Visit note, home-care brand that sells only online

They want a robot vacuum with a mop pad for hard floors, short rugs and pet hair, 100,000 a year. Everything leaves by parcel, and a returned robot costs them the margin on several sold ones. It must work after a 1 m drop in its carton, whose padding will hold the shock to 50 g. Customers must be able to clean or change the brushes, filter and cloth by hand, and the battery with one screwdriver.

Needs:
- pass under furniture with 105 mm clear and between chair legs 350 mm apart; at most 2.6 kg
- map the rooms and clean them in order, also in the dark under beds; any light it emits eye-safe, class 1
- 0.3 m/s; cross rug edges and door strips 5 mm high; stop at stairs and when lifted
- hold 200 ml of dust and 150 ml of water; wipe a strip 200 mm wide
- draw at least 6 L/s of air with a clean filter
- sweep 25 mm past its own outline
- 90 minutes on a charge. Their approval file fixes the rating at 14.4 V and 48 W.

It must fit their self-emptying dock. This gives 19 V at 1 A through two sprung contacts 77 mm apart, 8 mm above the floor under the robot's front. Its suction nozzle meets the middle of the rear, at a port 18 wide and 12 high whose lower edge is 16 mm above the floor. The contacts lie 244 mm ahead of the port.

Cost aim: 70 dollars ex works, with battery, without dock.

The maker moulds plastics and assembles small appliances by hand. Its moulds have straight slides only, it has no paint shop, and its line uses straight screwdrivers.

The designer's answer:

**Outline and layout**

The chair legs and the furniture set the envelope. I take a round body of 310 mm. A D-shaped nose of the same width would give the roller more room, but its corners lie far from the wheels. With the axle 32.5 mm behind the centre, a D corner swings on a radius of 243 mm as the robot turns; the round nose swings on 189. I would like the axle on the centre, but the battery and the fan need the room ahead of the roller, and weight ahead of the axle saves a rear caster. One caster in front and two driven wheels carry the robot.

For mapping in the dark a camera is out, so a bought class 1 laser scanner rises through the deck. The deck is at 77.5 mm and the scanner's cap at 93, which still leaves 12 mm under the furniture. The cap stands on three slim posts with fins, edge-on to the beam.

The dock's nozzle puts the dust at the rear. Dust and water share one container that pulls out backward. The dirty side of the dust room is about 4,400 mm² by 51 mm high, 225 ml, and the tank about 3,400 mm² by 51, 170 ml. A fan inside the container would need no duct, but it takes about 60 ml and leaves 165, so the fan goes into the chassis.

The rating asks for 48 W x 1.5 h = 72 Wh at 14.4 V. Four 21700 cells of 5 Ah give just that. Four 18650 cells of 3.5 Ah would give 50 Wh, about an hour.

**Wheels that do not strip their gears**

Rigid wheels would lose the floor on a rug edge, and could not tell that the robot has been lifted. Each wheel therefore hangs on an arm that swings 23 degrees and lets the 70 mm tyre drop 20 mm. The arm is the gear case itself, and the motor lies on its pivot, so the motor's weight does not swing. A spring of 8 N pulls at 28.5 mm above the pivot; at the axle, 51 mm behind it, that is 8 x 28.5 / 51 = 4.5 N downward.

A brushed 6,000 rpm motor drives through 56.6:1. Pulsed down to 95 rpm at the wheel, it gives 0.35 m/s. At the 2.6 kg limit, with all the weight on two tyres and a friction of 0.6, a tyre slips at 12.8 N x 0.6 x 35 mm = 0.27 N m. The current limit sits above that, at 0.42. There the last 12-tooth acetal pinion sees 0.42 / 0.012 = 35 N, about 40 MPa at the tooth root, where acetal yields at some 65; the usual 0.15 N m gives 14. A stalled motor without the limit could give 18 mN m x 56.6 = 1.0 N m and some 95 MPa, which acetal does not stand. The current limit is part of the gear's strength.

The cost aim decides the drives: brushed motors, and one motor pinion and one cluster gear that serve both wheels and the side brush. That is two gear moulds for nine gears in each robot. Only the gear cases of the wheels and the roller, with the roller's gear cover, are glass-filled nylon, because they hold gear centres under load. Most large mouldings are ABS, coloured in the mass since there is no paint shop.

The straight slides decide how the arm is held. A closed pod could not be cored round both journals. I split it near the pivot: a hood above, and below it a panel of the pan's skin with two saddles.

**Hair, edges and corners**

The roller's bristles reach 1.5 mm below the floor line, and two soft blades throw what they lift toward the throat. A 9,500 rpm motor through 7.65:1 turns it at about 1,200 rpm; the controller cuts the motor when hair or a cord jams it; until then the jam takes about 0.3 N m. The guard unhooks by two finger tabs, and the roller then tilts out off a short square peg. The side brush pulls off its own barbed peg.

One side brush, on the right, is what the cost allows. Its tips reach 33 mm past the outline. A square corner still keeps about 30 mm of floor that they do not touch. The matching dish on the left holds the loudspeaker.

**Air without a choke**

The fan's inlet is 24 mm across, 452 mm², and I keep every moulded passage about that open. The container's window is 20 x 24, the suction duct 36 x 12.8, the exhaust trough 43.4 x 11.7. A straight slide cannot core a duct with bends, so it is an open channel with a welded lid, and the lid carries the exhaust trough on its back. The air leaves over the container through ten louvres and the gap under them, and does not pass the boards. The bought fan's own mouth, 15 x 12 = 180 mm², remains the narrowest place. I estimate 6.9 L/s with a clean filter and the fan at full speed.

Two foam seals join the container to the housing and the duct: (891 + 565) mm² at 5 kPa push it out with 7 N. The latch overlaps its catch by 2.5 mm and has 3 mm of travel to clear it.

**Water and cloth**

A 60 ml/min pump doses the cloth from three nozzles. Spread over 90 minutes, 170 ml is under 2 ml/min, so it runs in short pulses. The cloth is 229 mm wide and 4 mm thick, with 3 mm of room under the three strips of hook tape that carry it, so the robot's tail presses on it there. It peels off them for washing.

**Knocks, edges and parcels**

The bumper covers the front half and moves back 4 mm against two springs, from 2.5 to about 4 N. Its two switches face the front quarters at 45 degrees, so a glancing knock also counts. Three cliff sensors look down at the front and at 70 degrees to each side. With the caster trailing, the front one sees an edge 41 mm before the caster's roller gets there, 0.12 s at full speed. A dropped wheel opens a switch in the last 3 mm of its travel.

In the carton, 50 g on the 305 g battery is 150 N on its hatch, which hangs on two screws and two tabs. Spread evenly, this bends the 2 mm plate between them to some 50 MPa, and ABS yields at about 40. The stiff pack eases it, but how far has to be worked out before release; if not far enough, the plate must be thicker or stiffer. The same two screws are all that a battery change needs.

**Leads, assembly and service**

The main board lies flat over the front half with its sockets along the edges, so short plugged leads reach every unit; the rim sensors of each side share one plug. The wheel leads start 12 mm from the pivot and move only 5 mm as the arm swings. The scanner's and the keys' ribbons hang in loops, so the top shell can be lifted before they are unplugged.

The wheel modules, roller drive, side brush drive and duct are built on the bench. The pan takes its contacts, windows and caster, then the modules, fan and duct from above, then boards and bumper. The top shell is held by four screws from below. Roller, guard, battery and side brush follow from underneath. The container slides in from the rear. Every screw driven after the bench work stands upright.

**Against the brief**

- Height 93 mm under 105 and width 310 between 350: met. Mass 2.3 kg, or 2.47 with a full tank, against 2.6: met.
- Speed 0.35 m/s against 0.3: met.
- Dust 225 ml against 200, water 170 against 150: met. Wiped width: to be tested. The cloth is 229 mm wide, but it is pressed down only as far out as the tape reaches. The two front strips, 90 mm long, are centred 56 mm from the middle, which makes 2 x (56 + 45) = 202; at 52 mm it would be only 194. They sit just far enough forward to clear the cloth's binding by 1 mm. Sweep 33 mm: met on the right side only, so the robot must follow walls with that side.
- Dock: contact pitch 77 mm, plates 7.8 mm up for sprung contacts at 8, port 18 x 12 from 16 up, and 108.5 + 135 = 243.5 mm between them for 244, which the 13 mm long plates take up: met. Whether the port's outward flap, 22 mm wide, clears the nozzle must be checked on their dock. The charger holds 0.8 A, so a full charge takes over 6 hours.
- 90 minutes: to be tested. A new pack's 72 Wh just cover the rated 48 W, without reserve. But the units' ratings add up to more: fan 35, roller 9, wheels 2 x 3, side brush 2 and scanner 2 make 54 W, without pump and boards; on rugs, or with an aged pack, the run will be shorter. The controller therefore slows the fan to 6.4 L/s with a clean filter, at a speed that is set after the air test. There it takes about 35 x (6.4 / 6.9)³ = 28 W, which frees 7 W but costs some pick-up; at 54 - 7 = 47 W a new pack lasts about 72 / 47 = 1.5 h. The mean draw must be measured; if it exceeds the 48 W of the approval file, the roller has to be slowed too.
- Air, 6 L/s: to be tested.
- 5 mm strips: to be tested, also for grip with a wet cloth. The caster's ramp starts 3 mm above the floor and the guard's front edge is sloped. The mop plate's two ears behind the wheels reach down to 3 mm, and the ribs under the guard's finger tabs to 4. With a square edge, a strip would run 2 mm into the ears and 1 mm into the ribs, so both have a slope in front that starts 5.3 mm up, 0.3 above the strip.
- Mapping in the dark: the bought scanner, which is class 1, needs no room light. The software that maps the rooms and cleans them in order is not in the model yet, and has to be written and tried. The infrared lamps of the cliff and rim sensors are still to be tested for eye safety.
- Stairs and lifting: to be tested. No sensor looks down at the rear, so the robot may reverse only over floor it has just crossed.
- Care by hand: no tool is needed, but the pull on the guard's tabs and on the side brush is to be tested. Battery with one screwdriver: met.
- Carton drop: to be tested.
- 70 dollars: not costed. The brushed motors, shared gears, single side brush and unpainted ABS serve it.

The swing of 189 mm remains the price of the rearward axle: the robot passes between legs 350 mm apart, but cannot turn round between them.

design.py (build123d, millimetres) builds the pieces and their assembly, and ends with product, the parts list, where each made piece names the folder of its shop programs. Its other words: bodies: what moves as one, the first standing still; joins: how the copies of a body hold; joints: a tree, each at 0 in the pose drawn; after: joints that move first; holds_by: the pair that keeps a setting, or hand, or load; stops: copies that meet at the end of a range; couples: gears, screws, belts and cables; followers: pushed along until they touch; rolls: how it runs on the floor; springs: their two ends; cables: drawn only; order: each copy with the way it comes from, and how far; show: about six seconds of the product at work; comes_out: pulls right out; along: threaded on before the wire is fixed; yearly: how many are made in a year; spec: the ratings, loads, sizes and flows of such a product; drives: what moves each axis. Part 1 of 5:

FILE: design.py
"""Robot vacuum with mop pad, 310 x 93 mm. It stands on its wheels: the front is -y, its left is +x."""

import functools
import math

from build123d import *


def polar(radius, angle):
    """A place on the rim; the angle runs from straight ahead toward the left."""
    return radius * math.sin(math.radians(angle)), -radius * math.cos(math.radians(angle))


def step(start, length, angle):
    return start[0] + length * math.cos(math.radians(angle)), start[1] + length * math.sin(math.radians(angle))


def both(*points):
    """The places on the left, then their mirror images."""
    return [(side * x, y) for side in (1, -1) for x, y in points]


# Moulding and screws
WALL = 2  # pan, shell and housings
THIN = 1.7  # hoods, gear cases and small covers
DRAFT = 0.6
PLAY = 0.25  # between mouldings
STRETCH = 0.022  # of rubber that is pulled on
SCREW, PILOT, CLEAR, BOSS = 2.6, 2, 2.9, 5.6  # thread-forming screw, its holes and its boss
SMALL_SCREW, SMALL_PILOT, SMALL_CLEAR, SMALL_BOSS = 2.2, 1.7, 2.5, 4.6  # the small one
FILLED_PILOT = 1.8  # the small screw's hole in glass-filled nylon
SWITCH_SCREW, SWITCH_PILOT, SWITCH_SCREW_L = 1.7, 1.35, 9.5
SIDES, ORIGIN = (1, -1), [(0, 0)]  # left and right

# Pan
BODY_R = 151  # behind the bumper
FLOOR_Z = 9  # ground clearance
FLOOR_PRESS = 0.4  # bristles and cloth lie as the floor bends and squeezes them, but for this much
FLOOR_TOP = FLOOR_Z + WALL
FLAT_FRONT_R, RAMP_R, FLAT_REAR_R = 121, 137, 130  # where the flat bottom and the front ramp end
LEDGE_R = 144.5  # the bumper's strip slides under it
LEDGE_Z, RIM_Z, SEAM_Z = 16, 23, 26  # ledge's underside, top of the front rim, seam with the top shell
REAR_EDGE_Z = 18  # top of the rear ramp
SHOULDER = [(136.5, -5), (151, 2)]  # the step behind the bumper's end
FACET = [(117, -30), (129.5, -4.5)]  # foot of the facet between the two ramps
DISH_AT, DISH_R, DISH_FLAT_R, DISH_BLEND = (93, -66), 34, 18, 3  # side brush dishes
DISH_Z = 18
DISH_HOLE, DISH_RING = 27.6, 29.6
CASTER_Y, CASTER_WELL_D = -106, 43
CASTER_ROOF_Z, CASTER_BOSS_Z = 32, 42
PLATE_AT, PLATE_SIZE, PLATE_PAD = (38.5, -108.5), (19, 13), (25.4, 19.2)  # charging plates
PLATE_Z, PLATE_T, PLATE_LEG = 8.2, 0.4, 5
SHELL_POSTS, SHELL_BORE = both((58.7, -108.4), (141.4, 12.2)), 7  # deep screw holes
SHELL_POST_Z = 50
WING_POSTS, WING_POST_Z, WING_PEG = both((121, 70)), 36, 3  # pegs that locate the top shell
HATCH_X, HATCH_Y, HATCH_CORNER = (-62, -13.7), (-85.3, -1), 4.5
HATCH_SCREWS = [(-53, -80), (-22.6, -80)]
HATCH_TABS = (-57, -18.8)
NOTCH_AT, NOTCH_R, NOTCH_DEPTH = (-40, -86), 9.4, 3  # finger notch
WELL_X, WELL_Y, WELL_Z = (-60.2, -15.6), (-76.6, -3.2), 55.5  # battery well
LABEL_X, LABEL_Y = (-8, 53), (-59, -17.5)  # shallow field for the rating label
CLIFF_R, CLIFF_ANGLES, CLIFF_SIZE, CLIFF_FRAME = 139.5, (0, 70, -70), (27, 9), (31, 12)
CLIFF_DIVIDER_X, CLIFF_DIVIDER, CLIFF_DIVIDER_L = 4.5, 1.2, 6  # walls between lamp and receivers; their length in a side window
CLIFF_Z, CLIFF_PANE_Z, CLIFF_PANE_T, CLIFF_LEDGE = 14.5, 15, 1.2, 0.8
PANEL = [(67, -38.9), (126.2, -38.9), (129.4, -31), (137.3, -33), (139.5, -28), (137.3, -21), (131, -19), (131, -5.5), (92, -5.5), (92, 1.7), (67, 1.7)]
WHEEL_WELL = [(130, -5.5), (130, 50.3), (112.3, 50.3), (112.3, 70.5), (92, 70.5)]
CURB_Z = 28  # the wheel modules stand on it
HOOD_SCREWS = [(72, -42.5), (136.2, 30), (118.6, 56.6)]
GUARD_X, GUARD_Y = (-77, 86), (9.2, 71.6)
ROLLER_AT = (37, 19)  # y and z of the main roller; its free bristles reach 1.5 lower than the floor
BULGE_X, BULGE_R = -92, 15.8  # it covers the roller's last gear
FOOT_SCREW = (-83, 8.7)  # holds the brush housing from below
HOUSING_SCREWS = [(-83, 65), (-7, 4), (60, 4)]
BAY_X, BAY_Y = 110, 76.4  # the container's bay
BAY_Z, BAY_WALL = 64, 2.6
RAIL_X, RAIL_Z, RAIL_T = 106, 22, 2.4  # ledges on the bay's walls, on which the container slides
WIRE_X, WIRE_Y, WIRE_D = 74, 75, 1.6  # skid wire behind the guard
PAN_RIBS = [(-70, 70, -95.6, -94.4), (-7.6, -6.4, -84, 7), (-14.5, 66, -9.6, -8.4), (57.4, 58.6, -105, -9), (-7, -4, -15.6, -14.4)]
BOARD_Z = 62  # main board's underside
BOARD_SCREWS = [(15, -115), (-15, -115), (-47, -36), (-22, -71)]
BATTERY = (43, 72)  # across and along
BATTERY_PORT, BATTERY_PORT_AT, BATTERY_PITCH = (12, 7), (sum(WELL_X) / 2, WELL_Y[1] - 7), 3.5  # its connector in the well's roof
PLATE_TAB = 3  # the folded end of a charging plate's leg
PLATE_UPRIGHT = WALL + 0.75 * math.pi * PLATE_T + PLATE_TAB  # the leg before it is folded
WIRE_Z, WIRE_LEG, WIRE_BEND = 6.6, 9, 2.4
WIRE_CHANNEL = (76, 73.9, 0.5)  # its half length, front edge and depth

# Caster
CASTER_D, CASTER_W, CASTER_TRAIL, TURRET_D = 20, 18, 8, 41
TURRET_Z = 6
SKID_W, SKID_Z, SKID_ANGLE = 10, 3, 30  # the ramp on the turret's nose
CLIP_SIZE = (29, 9.4)  # over the two clips of the pin
CASTER_PIN = (2.5, 26)  # ISO 2338 dowel
JAW_T, JAW_SLIT, JAW_THROAT, JAW_Z = 0.8, 1, 2.2, (7.6, 12.3)  # the springy jaws in each clip, from their tips to their roots
STEM_D, STEM_COLLAR, STEM_FOOT, STEM_TOP = 4, (7, 1.2), 7.5, 12.5
CLIP_GROOVE = (3.2, 0.65)  # for a DIN 6799 clip

# Bumper
BUMPER_R, BAND_R, BAND_ANGLE = 155, 156, 80
BUMPER_END = [(143, -8), (155, -3.7)]  # its slanted ends
STRIP_R = (143, 152.3)
STRIP_SCREWS = [polar(149.3, side * angle) for side in SIDES for angle in (15.2, 46.4, 82.5)]
STRIP_NOTCH_R, STRIP_NOTCH_ANGLE = 150.2, 7.9  # round the cliff sensors
STRIP_Z = (13.1, LEDGE_Z - 0.3)
BUMPER_PARTING_Z, BUMPER_TOP, BUMPER_WALL, BUMPER_TRAVEL = 25.7, 72, 2.5, 4
BAND_Z, BAND_T = (39, 59), 1.4
GUIDE_AT, GUIDE_D = (72, -116.5), 5
BUMPER_SPRING_AT, BUMPER_SPRING_D, BUMPER_SPRING_L = (24, -130), 5, 18
BUMP_ANGLE, BUMP_SWITCH_AT, PUSHER_W = 45, (-12, -137), 6  # each switch faces a front quarter; its place along the rim and outward
BUMP_SWITCH_Z = RIM_Z + 0.2
BUMP_STROKE = BUMPER_TRAVEL * math.cos(math.radians(BUMP_ANGLE))  # toward a switch
GUIDE_FLANK = 50  # a knock from the side slides the bumper back along a flank of this angle
GUIDE_CORNER = step((0, 0), BUMP_STROKE / math.cos(math.radians(GUIDE_FLANK - BUMP_ANGLE)), GUIDE_FLANK - 90)
BEVEL_R, BEVEL_ANGLE = 151.4, 40  # under the bumper and its strip

# Infrared sensors behind the bumper, on the cliff sensors' towers
IR_SIZE, IR_FACE, IR_Z = (25, 14), -0.35, 42
IR_LAMP, IR_RECEIVER, IR_TRAP = (6.5, 47.3), (-6.5, 47.3), (0.55, 47.3)  # along the rim and in z
IR_HOOD_X, IR_HOOD_Y, IR_HOOD_T, IR_TUNNEL_H = 10.5, -8.3, 1.2, 8.2

# Top shell
HEIGHT, DECK_Z, SHELL_PARTING_Z, SHELL_WALL = 93, 77.5, 73, 2.5
TRIM_R, TRIM_T = 145, 1.5
CEILING_Z = DECK_Z - TRIM_T - WALL
LINTEL_Z, SKIRT_Z = 68.5, 60  # over the container, behind the bumper
HOLD_X, HOLD_Z, HOLD_LEAD = (-88, -40, 68.5, 88), 66.1, 12  # four ribs keep the container down; their rear ends rise and lead it in
LOUVRE_X, LOUVRE_W = (-28, -19, *range(19, 83, 9)), 7.2  # the fan's air leaves over the container, to both sides of the latch
VENT_Y, VENT_Z, VENT_SIZE = (56, 70, 84), (36, 42, 48, 54, 60), (11.5, 3)
SCANNER_AT, SCANNER_HOLE, COLLAR_D = (0, 15), 58, 76
SCANNER_SCREWS, SCANNER_EAR_Z = both((30, -24), (19, 38)), 66  # from the scanner's axis
CAP_D, CAP_POST_R, CAP_POST_D = 71, 31.4, 3.6
CAP_POSTS = [step((0, 0), CAP_POST_R, angle) for angle in (90, 210, 330)]
BUTTONS, BUTTON_D = both((11, -130)), 12
KEY_BOARD_Z, KEY_SCREWS, KEY_HIGH, KEY_TRAVEL = 65, both((23, -130)), 4.3, 0.25
BOARD_T, BUTTON_Z = 1.6, CEILING_Z - 0.3  # a button has this much play under the deck

# Gears and their cases
FINE, COARSE, ROLLER_MODULE = 0.5, 0.75, 0.7
PINION, CLUSTER_WHEEL, LAST_PINION, WHEEL_GEAR, BRUSH_GEAR = 13, 36, 12, 32, 57  # teeth
ROLLER_PINION, ROLLER_WHEEL, ROLLER_GEAR = 14, 50, 30
SHIFT, BACKLASH = 0.3, 0.16  # in modules
FINE_CENTRES = FINE * (PINION + CLUSTER_WHEEL) / 2
CASE_FLOOR, CASE_LID, CASE_DRAFT, END_PLAY = 1.6, 1.8, 1, 0.3
FACE, LAYER = 2.8, 3.1  # width of a fine wheel, and the step from one to the next
FIRST = CASE_FLOOR + 0.4
LONG_CASE, SHORT_CASE = 15.7, 11.4
PIN_D, LONG_PIN, SHORT_PIN = 2, 16, 12  # ISO 2338 dowels
MOTOR_SHAFT, MOTOR_BOSS, MOTOR_SCREWS = 2, 6.4, 8.5  # the face of the 370 and 500 motors
WHEEL_MOTOR, BRUSH_MOTOR, ROLLER_MOTOR = (24.4, 30.8), (32, 19.5), (27.7, 37.8)  # can diameter and length
ROLLER_SHAFT, ROLLER_BOSS, ROLLER_SCREWS = 2.3, 10, 8  # the face of the 385 motor
SHAFT_FLAT, MOTOR_SCREW_Z = 0.5, CASE_FLOOR - 0.2  # depth of the flat on each motor's shaft; where the screws bear
PEG, ROLLER_PEG = 4, 5.4  # square drives of the side brush and of the roller

# Wheels
TYRE_D, TYRE_W, TYRE_X, TREAD_BLOCKS = 70, 15, 93.7, 18
AXLE = (32.5, TYRE_D / 2)  # y and z
ARM_X = 110  # inboard face of the gear arm
PANEL_SCREWS = [(73, -33), (73, -4), (135.4, -28.6)]
PIVOT, DROP = (-18.5, 31), 23  # the arm's pivot in y and z, and its swing
RIM_D, HUB_SEAT, AXLE_D, AXLE_FLATS = 62, 4, 7.9, 6
TYRE_KEYS, TYRE_KEY_L = 6, 9  # on the rim
SLEEVE_D, TRUNNION_D = 28, 8  # the arm's two journals
WHEEL_BUSH, ROLLER_BUSH = (8, 12, 8), (8, 12, 6)  # sintered bushes
ARM_SCREWS = [(38.8, -8.2), (12, 11.3), (62, 15)]  # from the pivot, rearward and up
ARM_WEB = (31, 43.2, -8.8, -6)  # the flat between two lobes, on which the first screw's boss lies
ARM_BEVEL, ARM_BEVEL_ANGLE = 1.1, 20  # under the cover's second lobe, where the dropped arm passes the panel's slope
HORN = [(-6, 12), (-9, 19), (-9, 32), (-2.3, 32), (-2.3, 24.6), (0.2, 24.6), (5.5, 12)]  # works the spring and the drop switch
HORN_W, SPRING_EYE = 3, (-5.5, 28.5)
HORN_PEG, HORN_PEG_D, HORN_PEG_L = (-7, 24.8), 3, 6  # it meets the drop switch in the last 4 degrees of the swing
HOOD_ROOF_Z, SPRING_POST_Y, WHEEL_SPRING_D = 52, 43, 7
ENCODER_D, ENCODER_T, MAGNET = 23.6, 1, (13, 2.5)

# Side brush
BRUSH_AT = (-DISH_AT[0], DISH_AT[1])
BRUSH_R, BRUSH_ARM_R, BRUSH_ARM_W, BRUSH_HUB_D, BRUSH_NOSE_D = 76, 32, 5, 17, 25
BRUSH_Z, BRUSH_DROOP = 11, 12  # height of the arms' cone on the axis, and its slope; the free tips reach 5.7 below the floor
BUNDLE_T = 1.8
BRUSH_COVER_Z, BRUSH_MOUNTS = 24, [(-111, -77), (-77, -51)]
BRUSH_CASE_SCREWS = [(-12.6, 21), (18.5, -4)]  # from the brush's axis
SPRING_X = ARM_X + LONG_CASE + CASE_LID - HORN_W / 2
SPRING_Z = PIVOT[1] + SPRING_EYE[1]
PANEL_BOSS_Z = (FLOOR_Z + 4, FLOOR_Z + 4, LEDGE_Z + 4)

# Lever switches, 13 x 6
SWITCH_SIZE, SWITCH_PITCH, SWITCH_HOLE, SWITCH_HINGE = (12.8, 6.5, 5.8), 6.5, 2, (-5.4, 5.3)
SWITCH_LEVER, SWITCH_WIDE, SWITCH_LIFT, SWITCH_STROKE = 10.8, 3.2, 12.5, 9
SWITCH_BELOW, SWITCH_PLUNGER, SWITCH_TERMINALS, SWITCH_TERMINAL = 1.5, (-1.5, 1.6), (-5.08, 0, 5.08), 3.5
SWITCH_PRESSED = SWITCH_HINGE[1] + 0.15 + SWITCH_LEVER * math.sin(math.radians(SWITCH_LIFT - SWITCH_STROKE))
SWITCH_TIP = SWITCH_HINGE[0] + SWITCH_LEVER
DROP_SWITCH = (SPRING_X - HORN_W / 2 - HORN_PEG_L + 2 - SWITCH_TIP, PIVOT[0] + Vector(*HORN_PEG).rotate(Axis.Z, -DROP).X + HORN_PEG_D / 2 + SWITCH_PRESSED)

# Main roller, guard and brush housing
ROLLER_X, ROLLER_L, CORE_D, BLADE_R, BRISTLE_R, PLUG_D = 3, 137, 16, 15, 20.5, 12
TUFT_PITCH, TUFT_ROOT_D, TUFT_TIP_D, TUFT_TWIST = 4.1, 2.2, 3.9, 40  # the rows form a V
CORE_MARKS = (-45.6, -10, 10, 45.6)  # small windows in the core
MOUTH_X, MOUTH_Y, RIB_OFFSET, RIB_W = (-69.7, 75.7), (15.8, 54.1), 24.6, 2.5
GUARD_LATCH_OFFSET, GUARD_NOTCH = 45.6, (27.4, 3)
GUARD_Z, RIB_T, LIP_T, LIP_Z, TAB_Z = 3, 1.6, 2, (0.6, 5.8), 4
SILL_Z = 5.3  # the slopes on the finger tabs' ribs and on the mop plate's ears start here, above a strip 5 high
CORE_BORE, PLUG_STEM, PLUG_DEPTH, BLADE_T = 9.6, 6.6, 9, 1.4
CORE_PEG = (1.2, 4.55)  # diameter, and distance from the axis
PLUG_RIB_AT, PLUG_RIB_W, PLUG_RIB_H = 5, 1.5, 0.5  # across each socket of the core, between two tufts
CHAMBER_R, CHAMBER_X, DRIVE_X = 21, (-74, 76.8), -76
END_CAP_D, END_CAP_X, END_BEARING, ROLLER_PIN = 14, (77, 82.5), (3, 10, 4), 12  # for a 623 bearing
ROLLER_CASE_SCREWS = [(20, 27), (-20, 27)]  # from the roller's axis
THROAT_X, THROAT_Z, FLANGE = (-27, 33), (22, 38), 5.7  # from the roller to the bin

# Fan and duct
FAN_AT, FAN_Z, FAN_CAN_D, FAN_D, FAN_INLET = (28, -38), FLOOR_TOP + WALL, 36, 64, 24
FAN_CAN_H, FAN_SCROLL_H, FAN_COLLAR_H = 11, 15, 1.6
FAN_OUTLET_X, FAN_OUTLET_Y = (14, 32), 34  # from its axis; it blows rearward
DUCT_Z, DUCT_FLOOR, DUCT_W, OUTLET_X, OUTLET_Z = 43.2, 1.6, 36, (62, 82), (33.6, 57.6)  # window and duct are as wide open as the fan's inlet
DUCT_BENDS, DUCT_SLANT, DUCT_RADII = [(20, -10), (20, 29)], 22, (10, 4, 25)  # its middle line; inside these bends, and inside and outside the one at the mouth
SUMP_AT, SUMP_SLOPE = (36, 44), 30  # beside the throat and behind the roller, its floor falls to the window's sill
DUCT_SCREWS, DUCT_FOOT_Z, FAN_GASKET_T = [(50, -77), (0, -67), (-2.5, -15)], 30, 4
SEAL_T, THROAT_FACE, OUTLET_FACE = 5, BAY_Y - 2.15, BAY_Y - 2.4  # soft open-cell polyurethane, 5 kPa when these flanges and the container squeeze it by 30 %: 7 N in all
EXHAUST_X, EXHAUST_Y, EXHAUST_Z = (40.1, 64.5), (-5.9, 30), 23.5  # the well in which the fan's air rises
EXHAUST_FLARE, EXHAUST_END, EXHAUST_FOAM_T = (86.5, 15), 71.6, 3  # the trough that leads it on to the container's bay
SPREAD_Y, SPREAD_ANGLE, EXHAUST_FOAM_END = 35, 34, 62  # the trough's inboard wall slants from this y on; the foam leaves its end clear
EXHAUST_WALL, EXHAUST_ROUND, SHUT_OFF = 1.5, 1, 3  # at the trough's rim; its inside corners; the angle at which the mould's halves meet in the fan's mouth

# Container for dust and water
BIN_X, BIN_Y, BIN_R = BAY_X - 0.3, BAY_Y + 0.9, BODY_R - 0.4
BIN_Z, BIN_FLOOR_Z, BIN_WALL = (6, BAY_Z), 13, 1.8
HOOK_CELL, TANK, DUST_ROOM, PUMP_CELL = (-110, -98), (-96.4, -32), (-30.4, 84), (85.6, 110)  # from x to x
RUNNER_X, RUNNER_RAMP, RUNNER_RISE = RAIL_X - 0.4, 30, 7.5  # a step in each side rides on a ledge; its nose is a ramp
FILTER_SIZE, FILTER_BAND, FILTER_GAP = (13, 48, 47), 3, 2.25  # its foam band, and the gap into which this is squeezed
FILTER_AT = (43.8, BIN_Y + BIN_WALL + FILTER_GAP, (BIN_FLOOR_Z + BIN_Z[1] - FILTER_SIZE[2]) / 2)
RECESS_X, RECESS_Y, RECESS_WALL, SHELF_Z = 14, 135, 2.4, 38  # at the rear: emptying port below, latch above
PORT_X, PORT_Z = 9, (16, 28)
LATCH_X, LATCH_Y, LATCH_Z, LATCH_TRAVEL, LATCH_RAMP = 13.4, (135.4, 147.2), 46, 3, 28
LATCH_NOSE, LATCH_SPRING = (7, 7.6), (5, 0.45)  # half width and length; diameter and wire
LID_X, LID_Y, LID_GAP, LID_SEAL, LID_T = (-26, 60), (79.4, 132), 1.5, (2.1, 1.5), 1.6
LID_HOOKS, LID_TAB = (-19.5, 37), (17, 20, 71)  # the tab's middle, width and front edge
LID_FLANGE, LID_LEAF_Y, LID_CATCH_Z = 1.6, BIN_Y - 0.2, 55
FILL_AT, FILL_D = (-62, 108), 14
PUMP_AT, PUMP_D, PUMP_H = (94.9, 100), 17, 42
STRAINER_AT, NOZZLES = (-66, 104), [(-65, 91), (0, 91), (65, 91)]
CONTACT_X, CONTACT_Z = (95, 101), 57

# Mop
CLOTH_X, CLOTH_Y, CLOTH_R, BINDING = 114.3, 85, 152, 3
EAR_X, EAR_Y = (92, 110), 70.7  # the plate's ears behind the wheels
CLOTH_Z, CLOTH_T, TAPE_T = 3, 4, 1
MOP_HOOKS = [(100.3, 88.8, 7), (RECESS_X - 1.05, 143.5, 6)]  # x, y and width, front and rear
MOP_CATCH_Z, MOP_BARB, MOP_RAMP = 19, 0.8, 50
TAPE_SIZE, TAPES = (90, 14), [(-56, 102), (56, 102), (0, 131)]

# Boards
MAIN_BOARD_X, MAIN_BOARD_Y = (-52, 52), (-120, -30)
KEY_BOARD_SIZE, CLIFF_BOARD_SIZE, SMALL_BOARD_T = (54, 14), (20.8, 8.2), 1
ENCODER_TAB, MOTOR_TABS, BRUSH_TABS, ROLLER_TABS = (12, 14.2), 8, 12, 9

# Bought units
SPEAKER_D, SPEAKER_H, SPEAKER_RIM, SPEAKER_TRAY, SPEAKER_FLOOR, SPEAKER_CUP = 28, 5, (2, 0.6), 2.6, 22, 13.5
SPEAKER_Z, SPEAKER_PADS = DISH_Z + 9, (SPEAKER_CUP / 10, -(SPEAKER_FLOOR + SPEAKER_CUP) / 4)
KEY_SIZE, KEY_BODY, KEY_PLUNGER, KEY_SPAN, KEY_LEGS = 6, 3.5, 3.5, 9, 4.5
SCANNER_BASE_Z, SCANNER_BASE_D, SCANNER_HEAD_D, SCANNER_MOTOR_Y = 60, 62, 56, 42
SCANNER_BEARING, BELT_Z, BELT_D, HEAD_PULLEY_D, MOTOR_PULLEY_D = (20, 27, 4), 66, 1.5, 44, 9
WHEEL_SPRING_Y = (PIVOT[0] + SPRING_EYE[0] + 0.2, SPRING_POST_Y + 3.8)

# Sockets on the main board's edges: the mouth, the way it faces, pitch and pins
SOCKETS = {
    "left rim": ((MAIN_BOARD_X[1], -96), 0, 1.25, 10), "speaker": ((MAIN_BOARD_X[1], -83), 0, 1.25, 2), "fan": ((MAIN_BOARD_X[1], -70.3), 0, 3.96, 4), "left wheel": ((MAIN_BOARD_X[1], -51.5), 0, 2, 8),
    "right rim": ((MAIN_BOARD_X[0], -92), 180, 1.25, 10), "side brush": ((MAIN_BOARD_X[0], -79.5), 180, 2, 2), "battery": ((MAIN_BOARD_X[0], -68.5), 180, 3.96, 3), "right wheel": ((MAIN_BOARD_X[0], -51.5), 180, 2, 8),
    "front": ((40, MAIN_BOARD_Y[0]), -90, 1.25, 8), "keys": ((-33.5, MAIN_BOARD_Y[0]), -90, 1.25, 4), "dock": ((-43.5, MAIN_BOARD_Y[0]), -90, 2, 2),
    "roller": ((-37, MAIN_BOARD_Y[1]), 90, 2.5, 2), "scanner": ((-9, MAIN_BOARD_Y[1]), 90, 1.25, 5), "pump": ((43, MAIN_BOARD_Y[1]), 90, 2, 2),
}
PLUG_Z, CABLE_BEND = BOARD_Z + BOARD_T + 2.4, 3.6  # the bends' radius is in diameters
WIRES = [f"{colour} plastic" for colour in ("red", "black", "yellow", "white", "blue", "green")]
LEAD_PITCH, CLIFF_LEAD_Y, IR_LEAD_Z, KEY_LEAD_Y, ENCODER_LEAD = 1.6, 2.3, IR_Z + 12.3, -125.5, 12.4  # where leads are soldered in


# Sketches and drafted features

def rect(x0, x1, y0, y1, radius=0):
    with BuildSketch() as sketch:
        with Locations(((x0 + x1) / 2, (y0 + y1) / 2)):
            if radius:
                RectangleRounded(abs(x1 - x0), abs(y1 - y0), radius)
            else:
                Rectangle(abs(x1 - x0), abs(y1 - y0))
    return sketch.sketch


def centred(size, radius=1):
    return rect(-size[0] / 2, size[0] / 2, -size[1] / 2, size[1] / 2, radius)


def discs(points, diameter):
    with BuildSketch() as sketch:
        with Locations(*points):
            Circle(diameter / 2)
    return sketch.sketch


def poly(points, grow=0, radius=0):
    area = sum(a[0] * b[1] - a[1] * b[0] for a, b in zip(points, [*points[1:], points[0]]))
    with BuildSketch() as sketch:
        Polygon(*(points if area > 0 else points[::-1]), align=None)
        if grow:
            offset(amount=grow, kind=Kind.INTERSECTION)
        if radius:
            fillet(sketch.vertices(), radius)
    return sketch.sketch


def slot(start, end, width):
    with BuildSketch() as sketch:
        SlotCenterPoint(((start[0] + end[0]) / 2, (start[1] + end[1]) / 2), end, width)
    return sketch.sketch


def sector(inner, outer, half_angle):
    """Part of a ring round the front."""
    with BuildSketch() as sketch:
        Circle(outer)
        if inner:
            Circle(inner, mode=Mode.SUBTRACT)
        add(poly([(0, 0), *(polar(2 * outer, half_angle * k / 2) for k in range(-2, 3))]), mode=Mode.INTERSECT)
    return sketch.sketch


def drafted(sketch, z0, z1, draft=DRAFT):
    """The sketch at z0, drawn out to z1; it narrows on the way by the draft."""
    solids = []
    for face in sketch.faces():
        solid = Solid.extrude(face.moved(Location((0, 0, z0))), (0, 0, z1 - z0))
        if draft:
            walls = [wall for wall in solid.faces() if abs(wall.normal_at().Z) < 0.1]
            solid = solid.draft(walls, Plane((0, 0, z0), z_dir=(0, 0, z1 - z0)), draft)
        solids.append(solid)
    return solids[0] if len(solids) == 1 else Compound(solids)


def crosswise(sketch, x0, x1, draft=0):
    """A sketch in y and z, drawn out along x."""
    return drafted(sketch, x0, x1, draft).moved(Location(Plane.YZ))


def lengthwise(sketch, y0, y1, draft=0):
    """A sketch in x and z, drawn out along y."""
    return drafted(sketch, -y0, -y1, draft).moved(Location(Plane.XZ))


def turned(profile):
    """A profile in radius and z, revolved about z."""
    return Solid.revolve(profile.face().moved(Location(Plane.XZ)), 360, Axis.Z)


def rounds(points, diameter, z0, z1, draft=DRAFT):
    return drafted(discs(points, diameter), z0, z1, draft)


def pilot_holes(points, diameter, mouth, floor, draft=DRAFT):
    """Holes for screws and pins, each with a lead-in; the diameter holds at half the depth."""
    radius, lead, taper = diameter / 2, math.copysign(0.3, floor - mouth), abs(floor - mouth) / 2 * math.tan(math.radians(draft))
    hole = turned(poly([(0, mouth), (radius + 0.3, mouth), (radius + taper, mouth + lead), (radius - taper, floor), (0, floor)]))
    return Compound([hole.moved(Location(at)) for at in points])


def pad(sketch, z0, z1, draft=DRAFT):
    add(drafted(sketch, z0, z1, draft))


def pocket(sketch, z0, z1, draft=DRAFT):
    add(drafted(sketch, z0, z1, draft), mode=Mode.SUBTRACT)


def bosses(points, diameter, z0, z1, draft=DRAFT):
    pad(discs(points, diameter), z0, z1, draft)


def holes(points, diameter, z0, z1, draft=0):
    pocket(discs(points, diameter), z0, z1, draft)


def pilots(points, diameter, mouth, floor):
    add(pilot_holes(points, diameter, mouth, floor), mode=Mode.SUBTRACT)


def seats(points, diameter, mouth, floor):
    """Short, straight holes that grip a pin or a bush, or run on one."""
    add(pilot_holes(points, diameter, mouth, floor, 0), mode=Mode.SUBTRACT)


def mirrored(piece):
    with BuildPart() as other:
        add(piece.mirror(Plane.YZ))
    return other.part


# Pan

def cliff_places():
    """On each cliff sensor: x runs along the rim, -y points outward."""
    return [Location((*polar(CLIFF_R, angle), 0), (0, 0, angle)) for angle in CLIFF_ANGLES]


def rear_zone(inset=0):
    (x0, y0), (x1, y1) = SHOULDER
    far = (x0 + 2 * (x1 - x0), y0 + 2 * (y1 - y0))
    return poly([(x0, y0), far, (far[0], 170), (-far[0], 170), (-far[0], far[1]), (-x0, y0)], -inset)


@functools.cache
def belly(inset=0):
    """All that lies above the pan's underside, or above a face that far inside it."""
    low, ledge, top, back = FLOOR_Z + inset, LEDGE_Z + inset, 80, inset / 4
    rise = (REAR_EDGE_Z - FLOOR_Z) / (BODY_R - FLAT_REAR_R)
    (x0, y0), (x1, y1) = FACET
    bowl = ((DISH_R - DISH_FLAT_R) ** 2 + (DISH_Z - FLOOR_Z) ** 2) / (2 * (DISH_Z - FLOOR_Z))
    with BuildSketch() as dish:
        add(rect(0, DISH_FLAT_R + bowl + inset, DISH_Z - bowl - 5, DISH_Z + inset))
        fillet(dish.vertices().group_by(Axis.Y)[-1].sort_by(Axis.X)[-1], bowl + inset)
    with BuildPart() as rear:
        add(turned(poly([(0, low), (FLAT_REAR_R - back, low), (FLAT_REAR_R - back + 26, low + 26 * rise), (FLAT_REAR_R - back + 26, top), (0, top)])))
        add(drafted(rear_zone(inset), FLOOR_Z, top + 1, -DRAFT), mode=Mode.INTERSECT)
    with BuildPart() as body:
        add(turned(poly([(0, low), (FLAT_FRONT_R - back, low), (RAMP_R - back, ledge), (LEDGE_R + 0.5, ledge), (LEDGE_R + 0.5, top), (0, top)])))
        add(rear.part)
        add(Solid.make_loft([poly([(x0 + out, y0), (x1 + out, y1 + inset), (-x1 - out, y1 + inset), (-x0 - out, y0)]).face().outer_wire().moved(Location((0, 0, z))) for out, z in ((-back, low), (7 - back, ledge + 0.5))], True))
        with Locations(*(Location(at, 90) for at in both(DISH_AT))):
            add(turned(dish.sketch), mode=Mode.SUBTRACT)
        if not inset:
            fillet([edge for face in body.faces().filter_by(GeomType.REVOLUTION) for edge in face.edges() if edge.bounding_box().max.Z < DISH_Z - 0.5], DISH_BLEND)
    return body.part


def plan(inset=0, notched=True):
    """The body seen from above: narrow behind the bumper, full at the rear."""
    with BuildSketch() as outline:
        Circle(BODY_R - inset)
        add(rear_zone(inset), mode=Mode.INTERSECT)
        Circle(LEDGE_R - inset)
        if notched:
            add(discs(STRIP_SCREWS, 14 + 2 * inset), mode=Mode.SUBTRACT)
    return outline.sketch


def module_opening(side, grow=0):
    return poly([(side * x, y) for x, y in PANEL[:8] + WHEEL_WELL + PANEL[9:]], grow)


def hatch_outline(grow=0):
    (x0, x1), (y0, y1) = HATCH_X, HATCH_Y
    tab = [(NOTCH_AT[0] + side * 8.4, y0 - rise) for side, rise in ((-1, 0), (-1, 1.2), (1, 1.2), (1, 0))]
    return poly([(x0, y1), (x0, y0 + 1.2), (x0 + 1.2, y0), *tab, (x1 - HATCH_CORNER, y0), (x1, y0 + HATCH_CORNER), (x1, y1)], grow)


def bay_room():
    """The container's bay, but for the ledge on each side wall."""
    bay, under = rect(-BAY_X, BAY_X, BAY_Y, 160), RAIL_Z - RAIL_T
    with BuildPart() as room:
        pad(bay, FLOOR_Z, BAY_Z + 5, -DRAFT)
        for side in SIDES:
            pocket(rect(side * RAIL_X, side * (BAY_X + 2), BAY_Y - 2, 162), under, RAIL_Z)
        add([rail_room(side) for side in SIDES])
    return room.part


def rail_room(side):
    return drafted(rect(side * RAIL_X, side * (BAY_X + 0.15), BAY_Y - 0.15, 160), RAIL_Z - RAIL_T, FLOOR_Z, -DRAFT)


def guard_opening():
    return drafted(rect(*GUARD_X, *GUARD_Y), 0, FLOOR_TOP, 0)


def battery_well():
    return drafted(rect(WELL_X[0] - WALL, WELL_X[1] + WALL, WELL_Y[0] - WALL, WELL_Y[1] + WALL, 4), FLOOR_Z + 0.5, WELL_Z + WALL)


def hatch_tab_rooms():
    return [drafted(rect(x - 2.6, x + 2.6, WELL_Y[1] - 1.5, HATCH_Y[1] + 3.5), FLOOR_TOP, FLOOR_TOP + 3, 0) for x in HATCH_TABS]


def plate_pads(inset=0):
    half_x, half_y = (size / 2 - inset for size in PLATE_PAD)
    return [rect(x - half_x, x + half_x, y - half_y, y + half_y, 1.5 - inset / 2) for x, y in both(PLATE_AT)]


def finger_notch(grow=0):
    ball = (NOTCH_R ** 2 + NOTCH_DEPTH ** 2) / (2 * NOTCH_DEPTH)
    return Solid.make_sphere(ball + grow, Plane((*NOTCH_AT, FLOOR_Z + NOTCH_DEPTH - ball), x_dir=(0, 0, -1), z_dir=(1, 0, 0)))


def roller_bulge(inset=0):
    drum = crosswise(discs([ROLLER_AT], 2 * (BULGE_R - inset)), BULGE_X - 1, GUARD_X[0] + 2)
    return drum & drafted(rect(BULGE_X + min(inset, THIN), GUARD_X[0] + 0.3 + inset / 2, 0, 70), FLOOR_Z + max(inset, 0.5), 0)


def sensor_tower():
    """The frame of a cliff window; on its roof two slotted posts hold an infrared board and its hood."""
    front, rear = IR_FACE - IR_HOOD_T - 0.05, IR_FACE + SMALL_BOARD_T + 0.05
    with BuildPart() as tower:
        for end in (CLIFF_Z, CURB_Z):
            pad(centred(CLIFF_FRAME, 3), RIM_Z, end)
        for side in SIDES:
            pad(rect(side * (IR_HOOD_X + 0.2), side * (IR_SIZE[0] / 2 + 1.5), front - 1.5, rear + 1.5), CURB_Z - 1, IR_Z + IR_SIZE[1] - 4)
        pocket(rect(-IR_SIZE[0] / 2, IR_SIZE[0] / 2, front, rear), IR_Z, IR_Z + 20, -DRAFT)
    return tower.part


def cliff_dividers(y0, y1, grow=0):
    half = CLIFF_DIVIDER / 2 + grow
    return [rect(side * CLIFF_DIVIDER_X - half, side * CLIFF_DIVIDER_X + half, y0, y1) for side in SIDES]


def cliff_rooms(front):
    """The window's recess, a tunnel each for the lamp and the two receivers, and the rebate in which the board lies.
    In the side windows the dividers reach through the pane; in front they end on it."""
    pane, board = CLIFF_PANE_Z + CLIFF_PANE_T, CURB_Z - SMALL_BOARD_T
    tunnels = centred([size - 2 * CLIFF_LEDGE for size in CLIFF_SIZE], 0.7) - cliff_dividers(-10, 10)
    with BuildPart() as rooms:
        pad(centred(CLIFF_SIZE, 1.5), CLIFF_Z, pane)
        if not front:
            pocket(Sketch() + cliff_dividers(-10, CLIFF_DIVIDER_L - CLIFF_SIZE[1] / 2), pane, CLIFF_PANE_Z)
        pad(tunnels & rect(0.6 - CLIFF_BOARD_SIZE[0] / 2, CLIFF_BOARD_SIZE[0] / 2 - 0.6, -10, 10), pane, board)
        pad(tunnels, pane, board - 1.5)
        pad(centred([size + 0.2 for size in CLIFF_BOARD_SIZE], 1), board, CURB_Z + 0.1, -DRAFT)
    return rooms.part


def bump_corner(side):
    """At a bumper switch: x runs along the rim, -y points outward."""
    return Location((0, 0, 0), (0, 0, side * BUMP_ANGLE))


def bump_switch_screws():
    return [tuple((bump_corner(side) * Location((side * x, y))).position)[:2] for side in SIDES for x, y in switch_screws([BUMP_SWITCH_AT])]


def switch_screws(switches):
    return [(x + side * SWITCH_PITCH / 2, y) for x, y in switches for side in SIDES]


def pan_wells():
    """Walls and wells that stand on the floor."""
    root = FLOOR_Z + 0.5
    return [
        drafted(rect(-BAY_X - BAY_WALL, BAY_X + BAY_WALL, BAY_Y - BAY_WALL, 160), root, BAY_Z),
        *(drafted(module_opening(side, THIN), root, CURB_Z) for side in SIDES),
        rounds([(0, CASTER_Y)], CASTER_WELL_D + 2 * WALL, root, CASTER_ROOF_Z + WALL),
        drafted(hatch_outline(WALL), root, FLOOR_TOP + WALL),
        battery_well(),
        *(drafted(centred([size + 0.5 for size in CLIFF_FRAME], 3), root, CURB_Z).moved(place) for place in cliff_places()),
        *(drafted(slot(*((side * (x + 1.4), y - 1.4) for x, y in PANEL[1:3]), WALL), root, CURB_Z) for side in SIDES),  # ties the side frames to the curbs
        drafted(discs([FAN_AT], FAN_CAN_D + 4 * WALL) - discs([FAN_AT], FAN_CAN_D + 2 * WALL - 0.1), FLOOR_TOP - 0.5, FLOOR_TOP + 7),
        drafted(discs([DISH_AT], SPEAKER_D + 0.4) - discs([DISH_AT], SPEAKER_D - 3.6) - slot(DISH_AT, step(DISH_AT, 20, 180), 5), DISH_Z + 1, SPEAKER_Z - 1.1),
        *(drafted(outline, root, FLOOR_Z + 7) for outline in plate_pads()),
        finger_notch(WALL),
        *(drafted(rect(*rib), root, FLOOR_TOP + 6) for rib in PAN_RIBS),
        drafted(plan(-1) - plan(THIN), RIM_Z, root, -DRAFT),
    ]


def pan_bosses():
    """Screw bosses, and the bumper's guide posts, spring seats and switch posts."""
    root, spring_z = FLOOR_Z + 0.5, BUMPER_PARTING_Z
    return [
        rounds(both(*HOOD_SCREWS), BOSS, root, CURB_Z),
        rounds(SHELL_POSTS, SHELL_BORE + 2 * THIN, root, SHELL_POST_Z),
        rounds(WING_POSTS, BOSS + 0.4, root, WING_POST_Z),
        rounds([(0, CASTER_Y)], 9, CASTER_ROOF_Z, CASTER_BOSS_Z),
        rounds(HATCH_SCREWS, BOSS + 0.4, root, FLOOR_TOP + 12),
        rounds(HATCH_SCREWS, 11.6, root, FLOOR_TOP + 4.2),
        rounds(BOARD_SCREWS[:2], BOSS + 0.4, CASTER_ROOF_Z + 1, BOARD_Z),
        rounds(BOARD_SCREWS[2:], BOSS, WELL_Z + 1, BOARD_Z),
        rounds(DUCT_SCREWS, BOSS + 0.4, root, DUCT_FOOT_Z),
        rounds(HOUSING_SCREWS, BOSS, root, ROLLER_AT[1]),
        rounds([FOOT_SCREW], 10, root, FLOOR_Z + 5),
        rounds(BRUSH_MOUNTS, BOSS, root, BRUSH_COVER_Z),
        rounds(both((WIRE_X, WIRE_Y)), 4.4, root, FLOOR_Z + 9),
        *(drafted(rect(x - 7, x + 7, y - 0.8, y + 0.8) + rect(x - 0.8, x + 0.8, y - 7, y + 7), root, RIM_Z) for x, y in both(GUIDE_AT)),
        rounds(both(GUIDE_AT), GUIDE_D + 0.3, root, spring_z + 3),
        *(drafted(rect(x - 4.5, x + 4.5, y - 4, y + THIN) - rect(x - 2.7, x + 2.7, y - 5, y), root, spring_z + 4) for x, y in both(BUMPER_SPRING_AT)),
        *(drafted(rect(x - 0.8, x + 0.8, y - 3.5, y + 1), root, spring_z - BUMPER_SPRING_D / 2 - 0.1) for x, y in both(BUMPER_SPRING_AT)),
        rounds(bump_switch_screws(), 4.2, root, BUMP_SWITCH_Z),
    ]


def pan_openings():
    wall = (BAY_Y - BAY_WALL - 1, BAY_Y + 1)
    return [
        bay_room(),
        *(drafted(rect(x0 - FLANGE - PLAY, x1 + FLANGE + PLAY, *wall), z - FLANGE, BAY_Z + 1, -DRAFT) for (x0, x1), (z, _) in ((THROAT_X, THROAT_Z), (OUTLET_X, OUTLET_Z))),
        drafted(rect(CONTACT_X[0] - 4, CONTACT_X[1] + 4, *wall), CONTACT_Z - 3, BAY_Z + 1, -DRAFT),
        *(drafted(module_opening(side), FLOOR_Z, CURB_Z + 0.5) for side in SIDES),
        guard_opening(),
        roller_bulge(WALL),
        finger_notch() & drafted(rect(-60, -20, -100, HATCH_Y[0]), 0, 20, 0),
        rounds([(0, CASTER_Y)], CASTER_WELL_D, FLOOR_Z, CASTER_ROOF_Z),
        rounds([(0, CASTER_Y)], CASTER_WELL_D + 2, FLOOR_Z, FLOOR_Z + 1.2, 45),
        rounds([BRUSH_AT], DISH_HOLE, DISH_Z - 1, DISH_Z + WALL + 1, 0),
        rounds([BRUSH_AT], DISH_RING, DISH_Z - 1, DISH_Z + 0.6),
        drafted(hatch_outline(), FLOOR_Z, FLOOR_TOP),
        drafted(rect(*WELL_X, *WELL_Y, 2), FLOOR_TOP, WELL_Z),
        drafted(centred(BATTERY_PORT, 0.5), WELL_Z - 1, WELL_Z + WALL + 1, 0).moved(Location(BATTERY_PORT_AT)),
        *hatch_tab_rooms(),
        drafted(rect(*LABEL_X, *LABEL_Y, 3), FLOOR_Z, FLOOR_Z + 0.2, 0),
        *(drafted(outline, FLOOR_Z + 9, PLATE_Z + WALL) for outline in plate_pads(THIN)),
        *(cliff_rooms(angle == 0).moved(place) for angle, place in zip(CLIFF_ANGLES, cliff_places())),
        drafted(rect(-WIRE_CHANNEL[0], WIRE_CHANNEL[0], WIRE_CHANNEL[1], BAY_Y + 1), FLOOR_Z, FLOOR_Z + WIRE_CHANNEL[2]),
    ]


def pan_holes():
    legs = [(x + side * (PLATE_SIZE[0] / 2 - 0.55), y) for x, y in both(PLATE_AT) for side in SIDES]
    return [
        *(drafted(centred((1.2, PLATE_LEG + 0.3), 0), PLATE_Z - 1, PLATE_Z + WALL + 1, 0).moved(Location(at)) for at in legs),
        pilot_holes([(0, CASTER_Y)], STEM_D + PLAY, CASTER_ROOF_Z, CASTER_BOSS_Z),
        rounds(SHELL_POSTS, SHELL_BORE, FLOOR_Z, SHELL_POST_Z - WALL),
        rounds(SHELL_POSTS, CLEAR, SHELL_POST_Z - WALL, SHELL_POST_Z, 0),
        rounds([FOOT_SCREW], 6.5, FLOOR_Z, FLOOR_Z + 3, 0),
        rounds([FOOT_SCREW], CLEAR, FLOOR_Z + 3, FLOOR_Z + 5, 0),
        rounds(HATCH_SCREWS, 8.4, FLOOR_TOP, FLOOR_TOP + 2.4, 0),
        pilot_holes(HATCH_SCREWS, PILOT, FLOOR_TOP + 2.4, FLOOR_TOP + 10.5),
        pilot_holes(both(*HOOD_SCREWS), PILOT, CURB_Z, CURB_Z - 10),
        pilot_holes(WING_POSTS, WING_PEG + 0.1, WING_POST_Z, WING_POST_Z - 17),
        pilot_holes(BOARD_SCREWS[:2], SMALL_PILOT, BOARD_Z, BOARD_Z - 9),
        rounds(BOARD_SCREWS[:2], 3.4, CASTER_ROOF_Z, BOARD_Z - 9),
        pilot_holes(BOARD_SCREWS[2:], SMALL_PILOT, BOARD_Z, WELL_Z + 0.9),
        pilot_holes(DUCT_SCREWS, PILOT, DUCT_FOOT_Z, FLOOR_TOP),
        pilot_holes(HOUSING_SCREWS, PILOT, ROLLER_AT[1], FLOOR_TOP),
        pilot_holes(bump_switch_screws(), SWITCH_PILOT, BUMP_SWITCH_Z, BUMP_SWITCH_Z - 4.4),
        pilot_holes(BRUSH_MOUNTS, SMALL_PILOT, BRUSH_COVER_Z, BRUSH_COVER_Z - 5.3),
        rounds(both((WIRE_X, WIRE_Y)), WIRE_D + 0.05, FLOOR_Z, FLOOR_Z + 7, 0),
    ]


def make_base_pan():
    tower = sensor_tower()
    with BuildPart() as pan:
        add([*pan_wells(), *pan_bosses()])
        add(belly(WALL / 2), mode=Mode.INTERSECT)
        add((belly() - belly(WALL)) & rounds(ORIGIN, 400, 0, RIM_Z + WALL, 0))  # the floor with its ramps and dishes
        add(drafted(plan(), RIM_Z, 0) + drafted(plan(), RIM_Z, BAY_Z + 5, 0), mode=Mode.INTERSECT)
        add([drafted((plan(notched=False) - plan(THIN, notched=False)) & rear_zone(0.01), RIM_Z, SEAM_Z), roller_bulge(),
             *(drafted(outline, FLOOR_Z + 5, PLATE_Z) for outline in plate_pads()), *(tower.moved(place) for place in cliff_places())])
        add(pan_openings(), mode=Mode.SUBTRACT)
        add(pan_holes(), mode=Mode.SUBTRACT)
    return pan.part


def make_battery_hatch():
    with BuildPart() as hatch:
        pad(hatch_outline(-PLAY), FLOOR_TOP, FLOOR_Z)
        bosses(HATCH_SCREWS, 8, FLOOR_TOP, FLOOR_TOP + 2.4)
        for x in HATCH_TABS:
            pad(rect(x - 2.2, x + 2.2, WELL_Y[1] - 0.2, HATCH_Y[1] + 2), FLOOR_TOP, FLOOR_TOP + 1.6)
        holes([BRUSH_AT], 2 * DISH_R, FLOOR_Z, FLOOR_Z + 1, 70)  # the dish runs out in it
        holes(HATCH_SCREWS, 5.8, FLOOR_Z, FLOOR_Z + 2.6)
        holes(HATCH_SCREWS, CLEAR, FLOOR_Z, FLOOR_TOP + 3)
    return hatch.part


def make_battery():
    """Four 21700 cells with their protection board, in a shrunk sleeve; its three contact pads lie on top, at the rear."""
    with BuildPart() as pack:
        add(lengthwise(rect(-BATTERY[0] / 2, BATTERY[0] / 2, 0, BATTERY[0], 10.7), -BATTERY[1] / 2, BATTERY[1] / 2))
        fillet(pack.edges().group_by(Axis.Y)[0] + pack.edges().group_by(Axis.Y)[-1], 1)
    return pack.part


def make_battery_connector():
    """Three sprung blades, pressed by the pack; it snaps into the well's roof, whose underside is z = 0."""
    half_x, half_y = (size / 2 - 0.1 for size in BATTERY_PORT)
    with BuildPart() as connector:
        pad(rect(-half_x, half_x, -half_y, half_y, 0.5), 0, WALL + 0.9, 0)
        pad(rect(-half_x - 2, half_x + 2, -half_y - 0.5, half_y + 1), 0, -0.7, 0)
        for side in SIDES:
            add(lengthwise(poly([(side * (half_x - 0.5), WALL + 0.05), (side * (half_x + 0.5), WALL + 0.05), (side * (half_x - 0.1), WALL + 0.9), (side * (half_x - 0.5), WALL + 0.9)]), -2, 2))
        with GridLocations(BATTERY_PITCH, 0, 3, 1):
            pad(centred((2, 4), 0), -0.7, FLOOR_TOP + BATTERY[0] - WELL_Z, 0)
            pad(centred((1.8, 0.6), 0), WALL + 0.9, WALL + 2.4, 0)  # solder tabs
    return connector.part


def make_battery_foam():
    with BuildPart() as foam:
        pad(rect(-12, 12, -22, 22, 2), 0, 2, 0)
    return foam.part

def make_charging_plate(folded=True):
    """The face lies on z = 0; two legs pass through the pan, are folded down inside it and take the leads."""
    half, bend = PLATE_SIZE[0] / 2, 2 * PLATE_T
    top = WALL + bend if folded else 20
    with BuildSketch() as section:
        add(rect(-half, half, 0, top, bend))
        add(rect(PLATE_T - half, half - PLATE_T, PLATE_T, top - PLATE_T, bend - PLATE_T), mode=Mode.SUBTRACT)
        add(rect(bend + PLATE_TAB - half, half - bend - PLATE_TAB, WALL, top) if folded else rect(-half, half, PLATE_UPRIGHT, top), mode=Mode.SUBTRACT)
    with BuildPart() as plate:
        add(lengthwise(section.sketch, -PLATE_LEG / 2, PLATE_LEG / 2))
        pad(rect(bend - half, half - bend, -PLATE_SIZE[1] / 2, PLATE_SIZE[1] / 2), 0, PLATE_T, 0)
    return plate.part


def make_skid_wire():
    with BuildPart() as wire:
        with BuildLine(Plane.XZ) as path:
            FilletPolyline((-WIRE_X, WIRE_LEG), (-WIRE_X, 0), (WIRE_X, 0), (WIRE_X, WIRE_LEG), radius=WIRE_BEND)
        with BuildSketch(Plane.XY.offset(WIRE_LEG)):
            with Locations((-WIRE_X, 0)):
                Circle(WIRE_D / 2)
        sweep(path=path.wire())
    return wire.part


def cliff_pane(slotted):
    outline = centred([size - 0.2 for size in CLIFF_SIZE], 1.5)
    with BuildPart() as pane:
        pad(outline - cliff_dividers(-10, CLIFF_DIVIDER_L - CLIFF_SIZE[1] / 2 + 0.1, 0.1) if slotted else outline, 0, CLIFF_PANE_T)
    return pane.part


def make_cliff_window():
    """A pane of infrared-clear plastic, slotted for the pan's two dividers."""
    return cliff_pane(True)


def make_front_cliff_window():
    """It is so thin that no ray of the lamp's tunnel can be mirrored under a divider."""
    return cliff_pane(False)


def hood_tunnel(at, width):
    return rect(at[0] - width / 2, at[0] + width / 2, at[1] - IR_TUNNEL_H / 2, at[1] + IR_TUNNEL_H / 2, 0.6)


def make_sensor_hood():
    """Its tunnels keep the lamp's reflection in the band from the receiver. Its legs hold the cliff board down, its lugs the infrared board,
    and the top shell's skirt holds it. The board's face lies on z = 0; y is the robot's z."""
    low, high, reach = IR_Z, IR_LAMP[1] + IR_TUNNEL_H / 2 + 1.2, IR_FACE - IR_HOOD_Y
    with BuildPart() as hood:
        pad(rect(0.1 - IR_SIZE[0] / 2, IR_SIZE[0] / 2 - 0.1, low, high), 0, IR_HOOD_T)
        pad(rect(-IR_HOOD_X, IR_HOOD_X, low, high), 0, reach)
        for side in SIDES:
            pad(rect(side * (IR_HOOD_X - 1.8), side * (IR_HOOD_X - 0.2), CURB_Z, SKIRT_Z - 0.1), 0, 4)
            pad(rect(side * (IR_HOOD_X - 1.8), side * (IR_HOOD_X - 0.2), IR_Z + IR_SIZE[1] + 0.1, SKIRT_Z - 0.1), 0, -SMALL_BOARD_T)
        for at, width in ((IR_RECEIVER, 5.6), (IR_LAMP, 3.4), (IR_TRAP, 5.7)):  # the third is a light trap, and the room of the small parts
            pocket(hood_tunnel(at, width), 0, reach)
    return hood.part


# Caster

def make_caster_turret():
    """On the swivel's axis, with z as in the robot."""
    outer, roof, top = TURRET_D / 2, CASTER_D + 1, CASTER_ROOF_Z - STEM_COLLAR[1]
    heel = CASTER_TRAIL - CASTER_D / 2 - 2.5

    def above_ramp(lift):
        return crosswise(poly([(heel, SKID_Z + lift), step((heel, SKID_Z + lift), 30, 180 - SKID_ANGLE), (-outer - 5, top), (outer + 1, top), (outer + 1, SKID_Z + lift)]), -outer - 1, outer + 1)

    def bowl(inset):
        with BuildSketch() as profile:
            add(poly([(0, TURRET_Z + inset), (outer - inset - 0.2, TURRET_Z + inset), (outer - inset, roof + THIN), (0, roof + THIN)]))
            fillet(profile.vertices().group_by(Axis.Y)[0].sort_by(Axis.X)[-1], 9 - inset)
        return turned(profile.sketch) & above_ramp(0.8 + 1.2 * inset)

    def fork(grow):
        with BuildSketch() as outline:
            add(rect(-CASTER_W / 2 - 0.5 - grow, CASTER_W / 2 + 0.5 + grow, CASTER_TRAIL - CASTER_D / 2 - 1 - grow, outer + 1, 2))
            Circle(outer - 1.4 + grow * 0.6, mode=Mode.INTERSECT)
        return outline.sketch

    clips = centred(CLIP_SIZE, 3).moved(Location((0, CASTER_TRAIL)))
    skid = rect(-SKID_W / 2, SKID_W / 2, -outer, heel + 1.5) & discs(ORIGIN, TURRET_D - 0.6)
    with BuildPart() as turret:
        pad(fork(THIN), TURRET_Z, roof + THIN)
        add(bowl(0.8), mode=Mode.INTERSECT)
        add(bowl(0) - bowl(THIN))
        bosses(ORIGIN, 8, roof + 0.5, top)
        pad(rect(-4, 4, -4, 0), TURRET_Z + 1, roof + THIN)
        for end in (TURRET_Z - 0.5, CASTER_D / 2 + 4):
            pad(clips, CASTER_D / 2 - 0.5, end)
        add((drafted(skid, roof - 5, 0) & above_ramp(0)) - bowl(1))  # the skid lifts the nose onto a sill
        pocket(fork(0), SKID_Z - 1, roof)
        add(caster_pin_slot(), mode=Mode.SUBTRACT)
        seats(ORIGIN, STEM_D - 0.08, top, roof + THIN)
    return turret.part


def caster_pin_slot():
    """A pocket in each clip, open below. Two jaws hang free in it; they stand a little closer than the pin is thick, and it snaps through."""
    seat, end, axis = CASTER_PIN[0] + 0.05, CASTER_PIN[1] / 2 + PLAY, CASTER_D / 2
    jaws = rect(JAW_SLIT - end, end - JAW_SLIT, CASTER_TRAIL - seat / 2 - JAW_T, CASTER_TRAIL + seat / 2 + JAW_T)
    flank = [(JAW_THROAT / 2, axis), (JAW_THROAT / 2, axis - 1), (seat / 2 + 0.1, JAW_Z[0])]
    with BuildSketch() as keyhole:
        add(discs([(CASTER_TRAIL, axis)], seat))
        add(poly([(CASTER_TRAIL + side * half, z) for side in SIDES for half, z in flank[::side]]))
    with BuildSketch() as outline:
        add(jaws)
        offset(amount=JAW_SLIT)
    with BuildPart() as room:
        pad(outline.sketch, TURRET_Z - 1, JAW_Z[1])
        pocket(jaws, JAW_Z[1], JAW_Z[0])
        add(crosswise(keyhole.sketch, JAW_SLIT / 2 - end, end - JAW_SLIT / 2))
    return room.part


def make_caster_roller():
    half, bore = CASTER_W / 2, CASTER_PIN[0] / 2 + 0.1
    with BuildSketch() as barrel:
        with BuildLine():
            Polyline((CASTER_D / 2 - 1.6, half), (bore + 0.1, half), (bore, 0), (bore + 0.1, -half), (CASTER_D / 2 - 1.6, -half))
            ThreePointArc((CASTER_D / 2 - 1.6, -half), (CASTER_D / 2, 0), (CASTER_D / 2 - 1.6, half))
        make_face()
    with BuildPart() as roller:
        add(turned(barrel.sketch))
        for side in SIDES:
            pocket(discs(ORIGIN, CASTER_D - 6) - discs(ORIGIN, 6), side * half, side * 1)
    return roller.part


def make_caster_stem():
    """Its foot is knurled. Its collar's top, which carries the robot's nose, lies on z = 0."""
    groove = CASTER_BOSS_Z - CASTER_ROOF_Z + 0.15
    with BuildPart() as stem:
        add(turned(poly(stem_profile(STEM_COLLAR))))
        pocket(discs(ORIGIN, 6) - discs(ORIGIN, CLIP_GROOVE[0]), groove, groove + CLIP_GROOVE[1], 0)
    return stem.part


def stem_profile(collar):
    radius, low, high = STEM_D / 2, -STEM_COLLAR[1] - STEM_FOOT, STEM_TOP
    return [(0, low), (radius - 0.4, low), (radius, low + 0.4), (radius, -collar[1]), (collar[0] / 2, -collar[1]), (collar[0] / 2, 0), (radius, 0), (radius, high - 0.4), (radius - 0.4, high), (0, high)]


# Bumper

def bumper_zone():
    (x0, y0), (x1, y1) = BUMPER_END
    far = (x0 + 2 * (x1 - x0), y0 + 2 * (y1 - y0))
    return poly([(x0, y0), far, (far[0], -170), (-far[0], -170), (-far[0], far[1]), (-x0, y0)])


def bumper_windows():
    """The front window, then the left and the right one."""
    low, high = BAND_Z[0] + 3, BAND_Z[1] - 3
    y = polar(BUMPER_R, CLIFF_ANGLES[1])[1]
    return [lengthwise(rect(-24, 24, low, high, 2), -148, -200, -DRAFT), *(crosswise(rect(y - 16, y + 16, low, high, 2), side * 136, side * 200, -DRAFT) for side in SIDES)]


def under_bevel():
    return turned(poly([(BEVEL_R, STRIP_Z[0]), step((BEVEL_R, STRIP_Z[0]), 8, BEVEL_ANGLE), (BEVEL_R + 8, STRIP_Z[0] - 1), (BEVEL_R, STRIP_Z[0] - 1)]))


def guide_window():
    """Round a guide post. The springs centre the bumper in its rear corner; every way out of that corner works a switch."""
    with BuildSketch() as window:
        add(poly([(0, 0), GUIDE_CORNER, (0, -BUMPER_TRAVEL), (-GUIDE_CORNER[0], GUIDE_CORNER[1])]))
        offset(amount=GUIDE_D / 2 + 0.05)
    return window.sketch


def make_bumper():
    inner, level, under = BUMPER_R - BUMPER_WALL, BUMPER_PARTING_Z, RIM_Z + 0.3
    wall = (discs(ORIGIN, 2 * BUMPER_R) - discs(ORIGIN, 2 * inner)) & bumper_zone()
    within = discs(ORIGIN, 2 * inner + 2)
    seat, tip = BUMPER_SPRING_AT[1] - BUMPER_SPRING_L, BUMP_SWITCH_AT[0] - SWITCH_TIP - BUMP_STROKE / 2
    with BuildPart() as bumper:
        pad(wall, level, BUMPER_TOP)
        pad(wall, level, STRIP_Z[0] + 1.6)
        add(under_bevel(), mode=Mode.SUBTRACT)
        for x, y in STRIP_SCREWS:
            pad(slot((x, y), (x * 1.016, y * 1.016), SMALL_BOSS), level, STRIP_Z[1])
        pilots(STRIP_SCREWS, SMALL_PILOT, STRIP_Z[1], level - 1.2)
        for side in SIDES:
            x, y = side * GUIDE_AT[0], GUIDE_AT[1]
            pad(slot((x, y - 1), (x, -150), GUIDE_D + 9) & within, level, under)
            pocket(guide_window().moved(Location((x, y))), level, under, 0)
            pad(rect(side * (LEDGE_R - 6), side * (inner + 0.5), -14, -10), level, under)
            x = side * BUMPER_SPRING_AT[0]
            pusher = rect(side * tip - PUSHER_W / 2, side * tip + PUSHER_W / 2, -BUMPER_R, BUMP_SWITCH_AT[1] - SWITCH_PRESSED - BUMP_STROKE).moved(bump_corner(side))
            for end in (level - 3, level + 3):
                pad(rect(x - 3, x + 3, seat - 5, seat) & within, level, end)
                pad(pusher & within, level, level + (end - level) * 0.5)
            add(lengthwise(discs([(x, level)], BUMPER_SPRING_D - 1.2), seat - 0.5, seat + 3))
        add(bumper_windows(), mode=Mode.SUBTRACT)
    return bumper.part
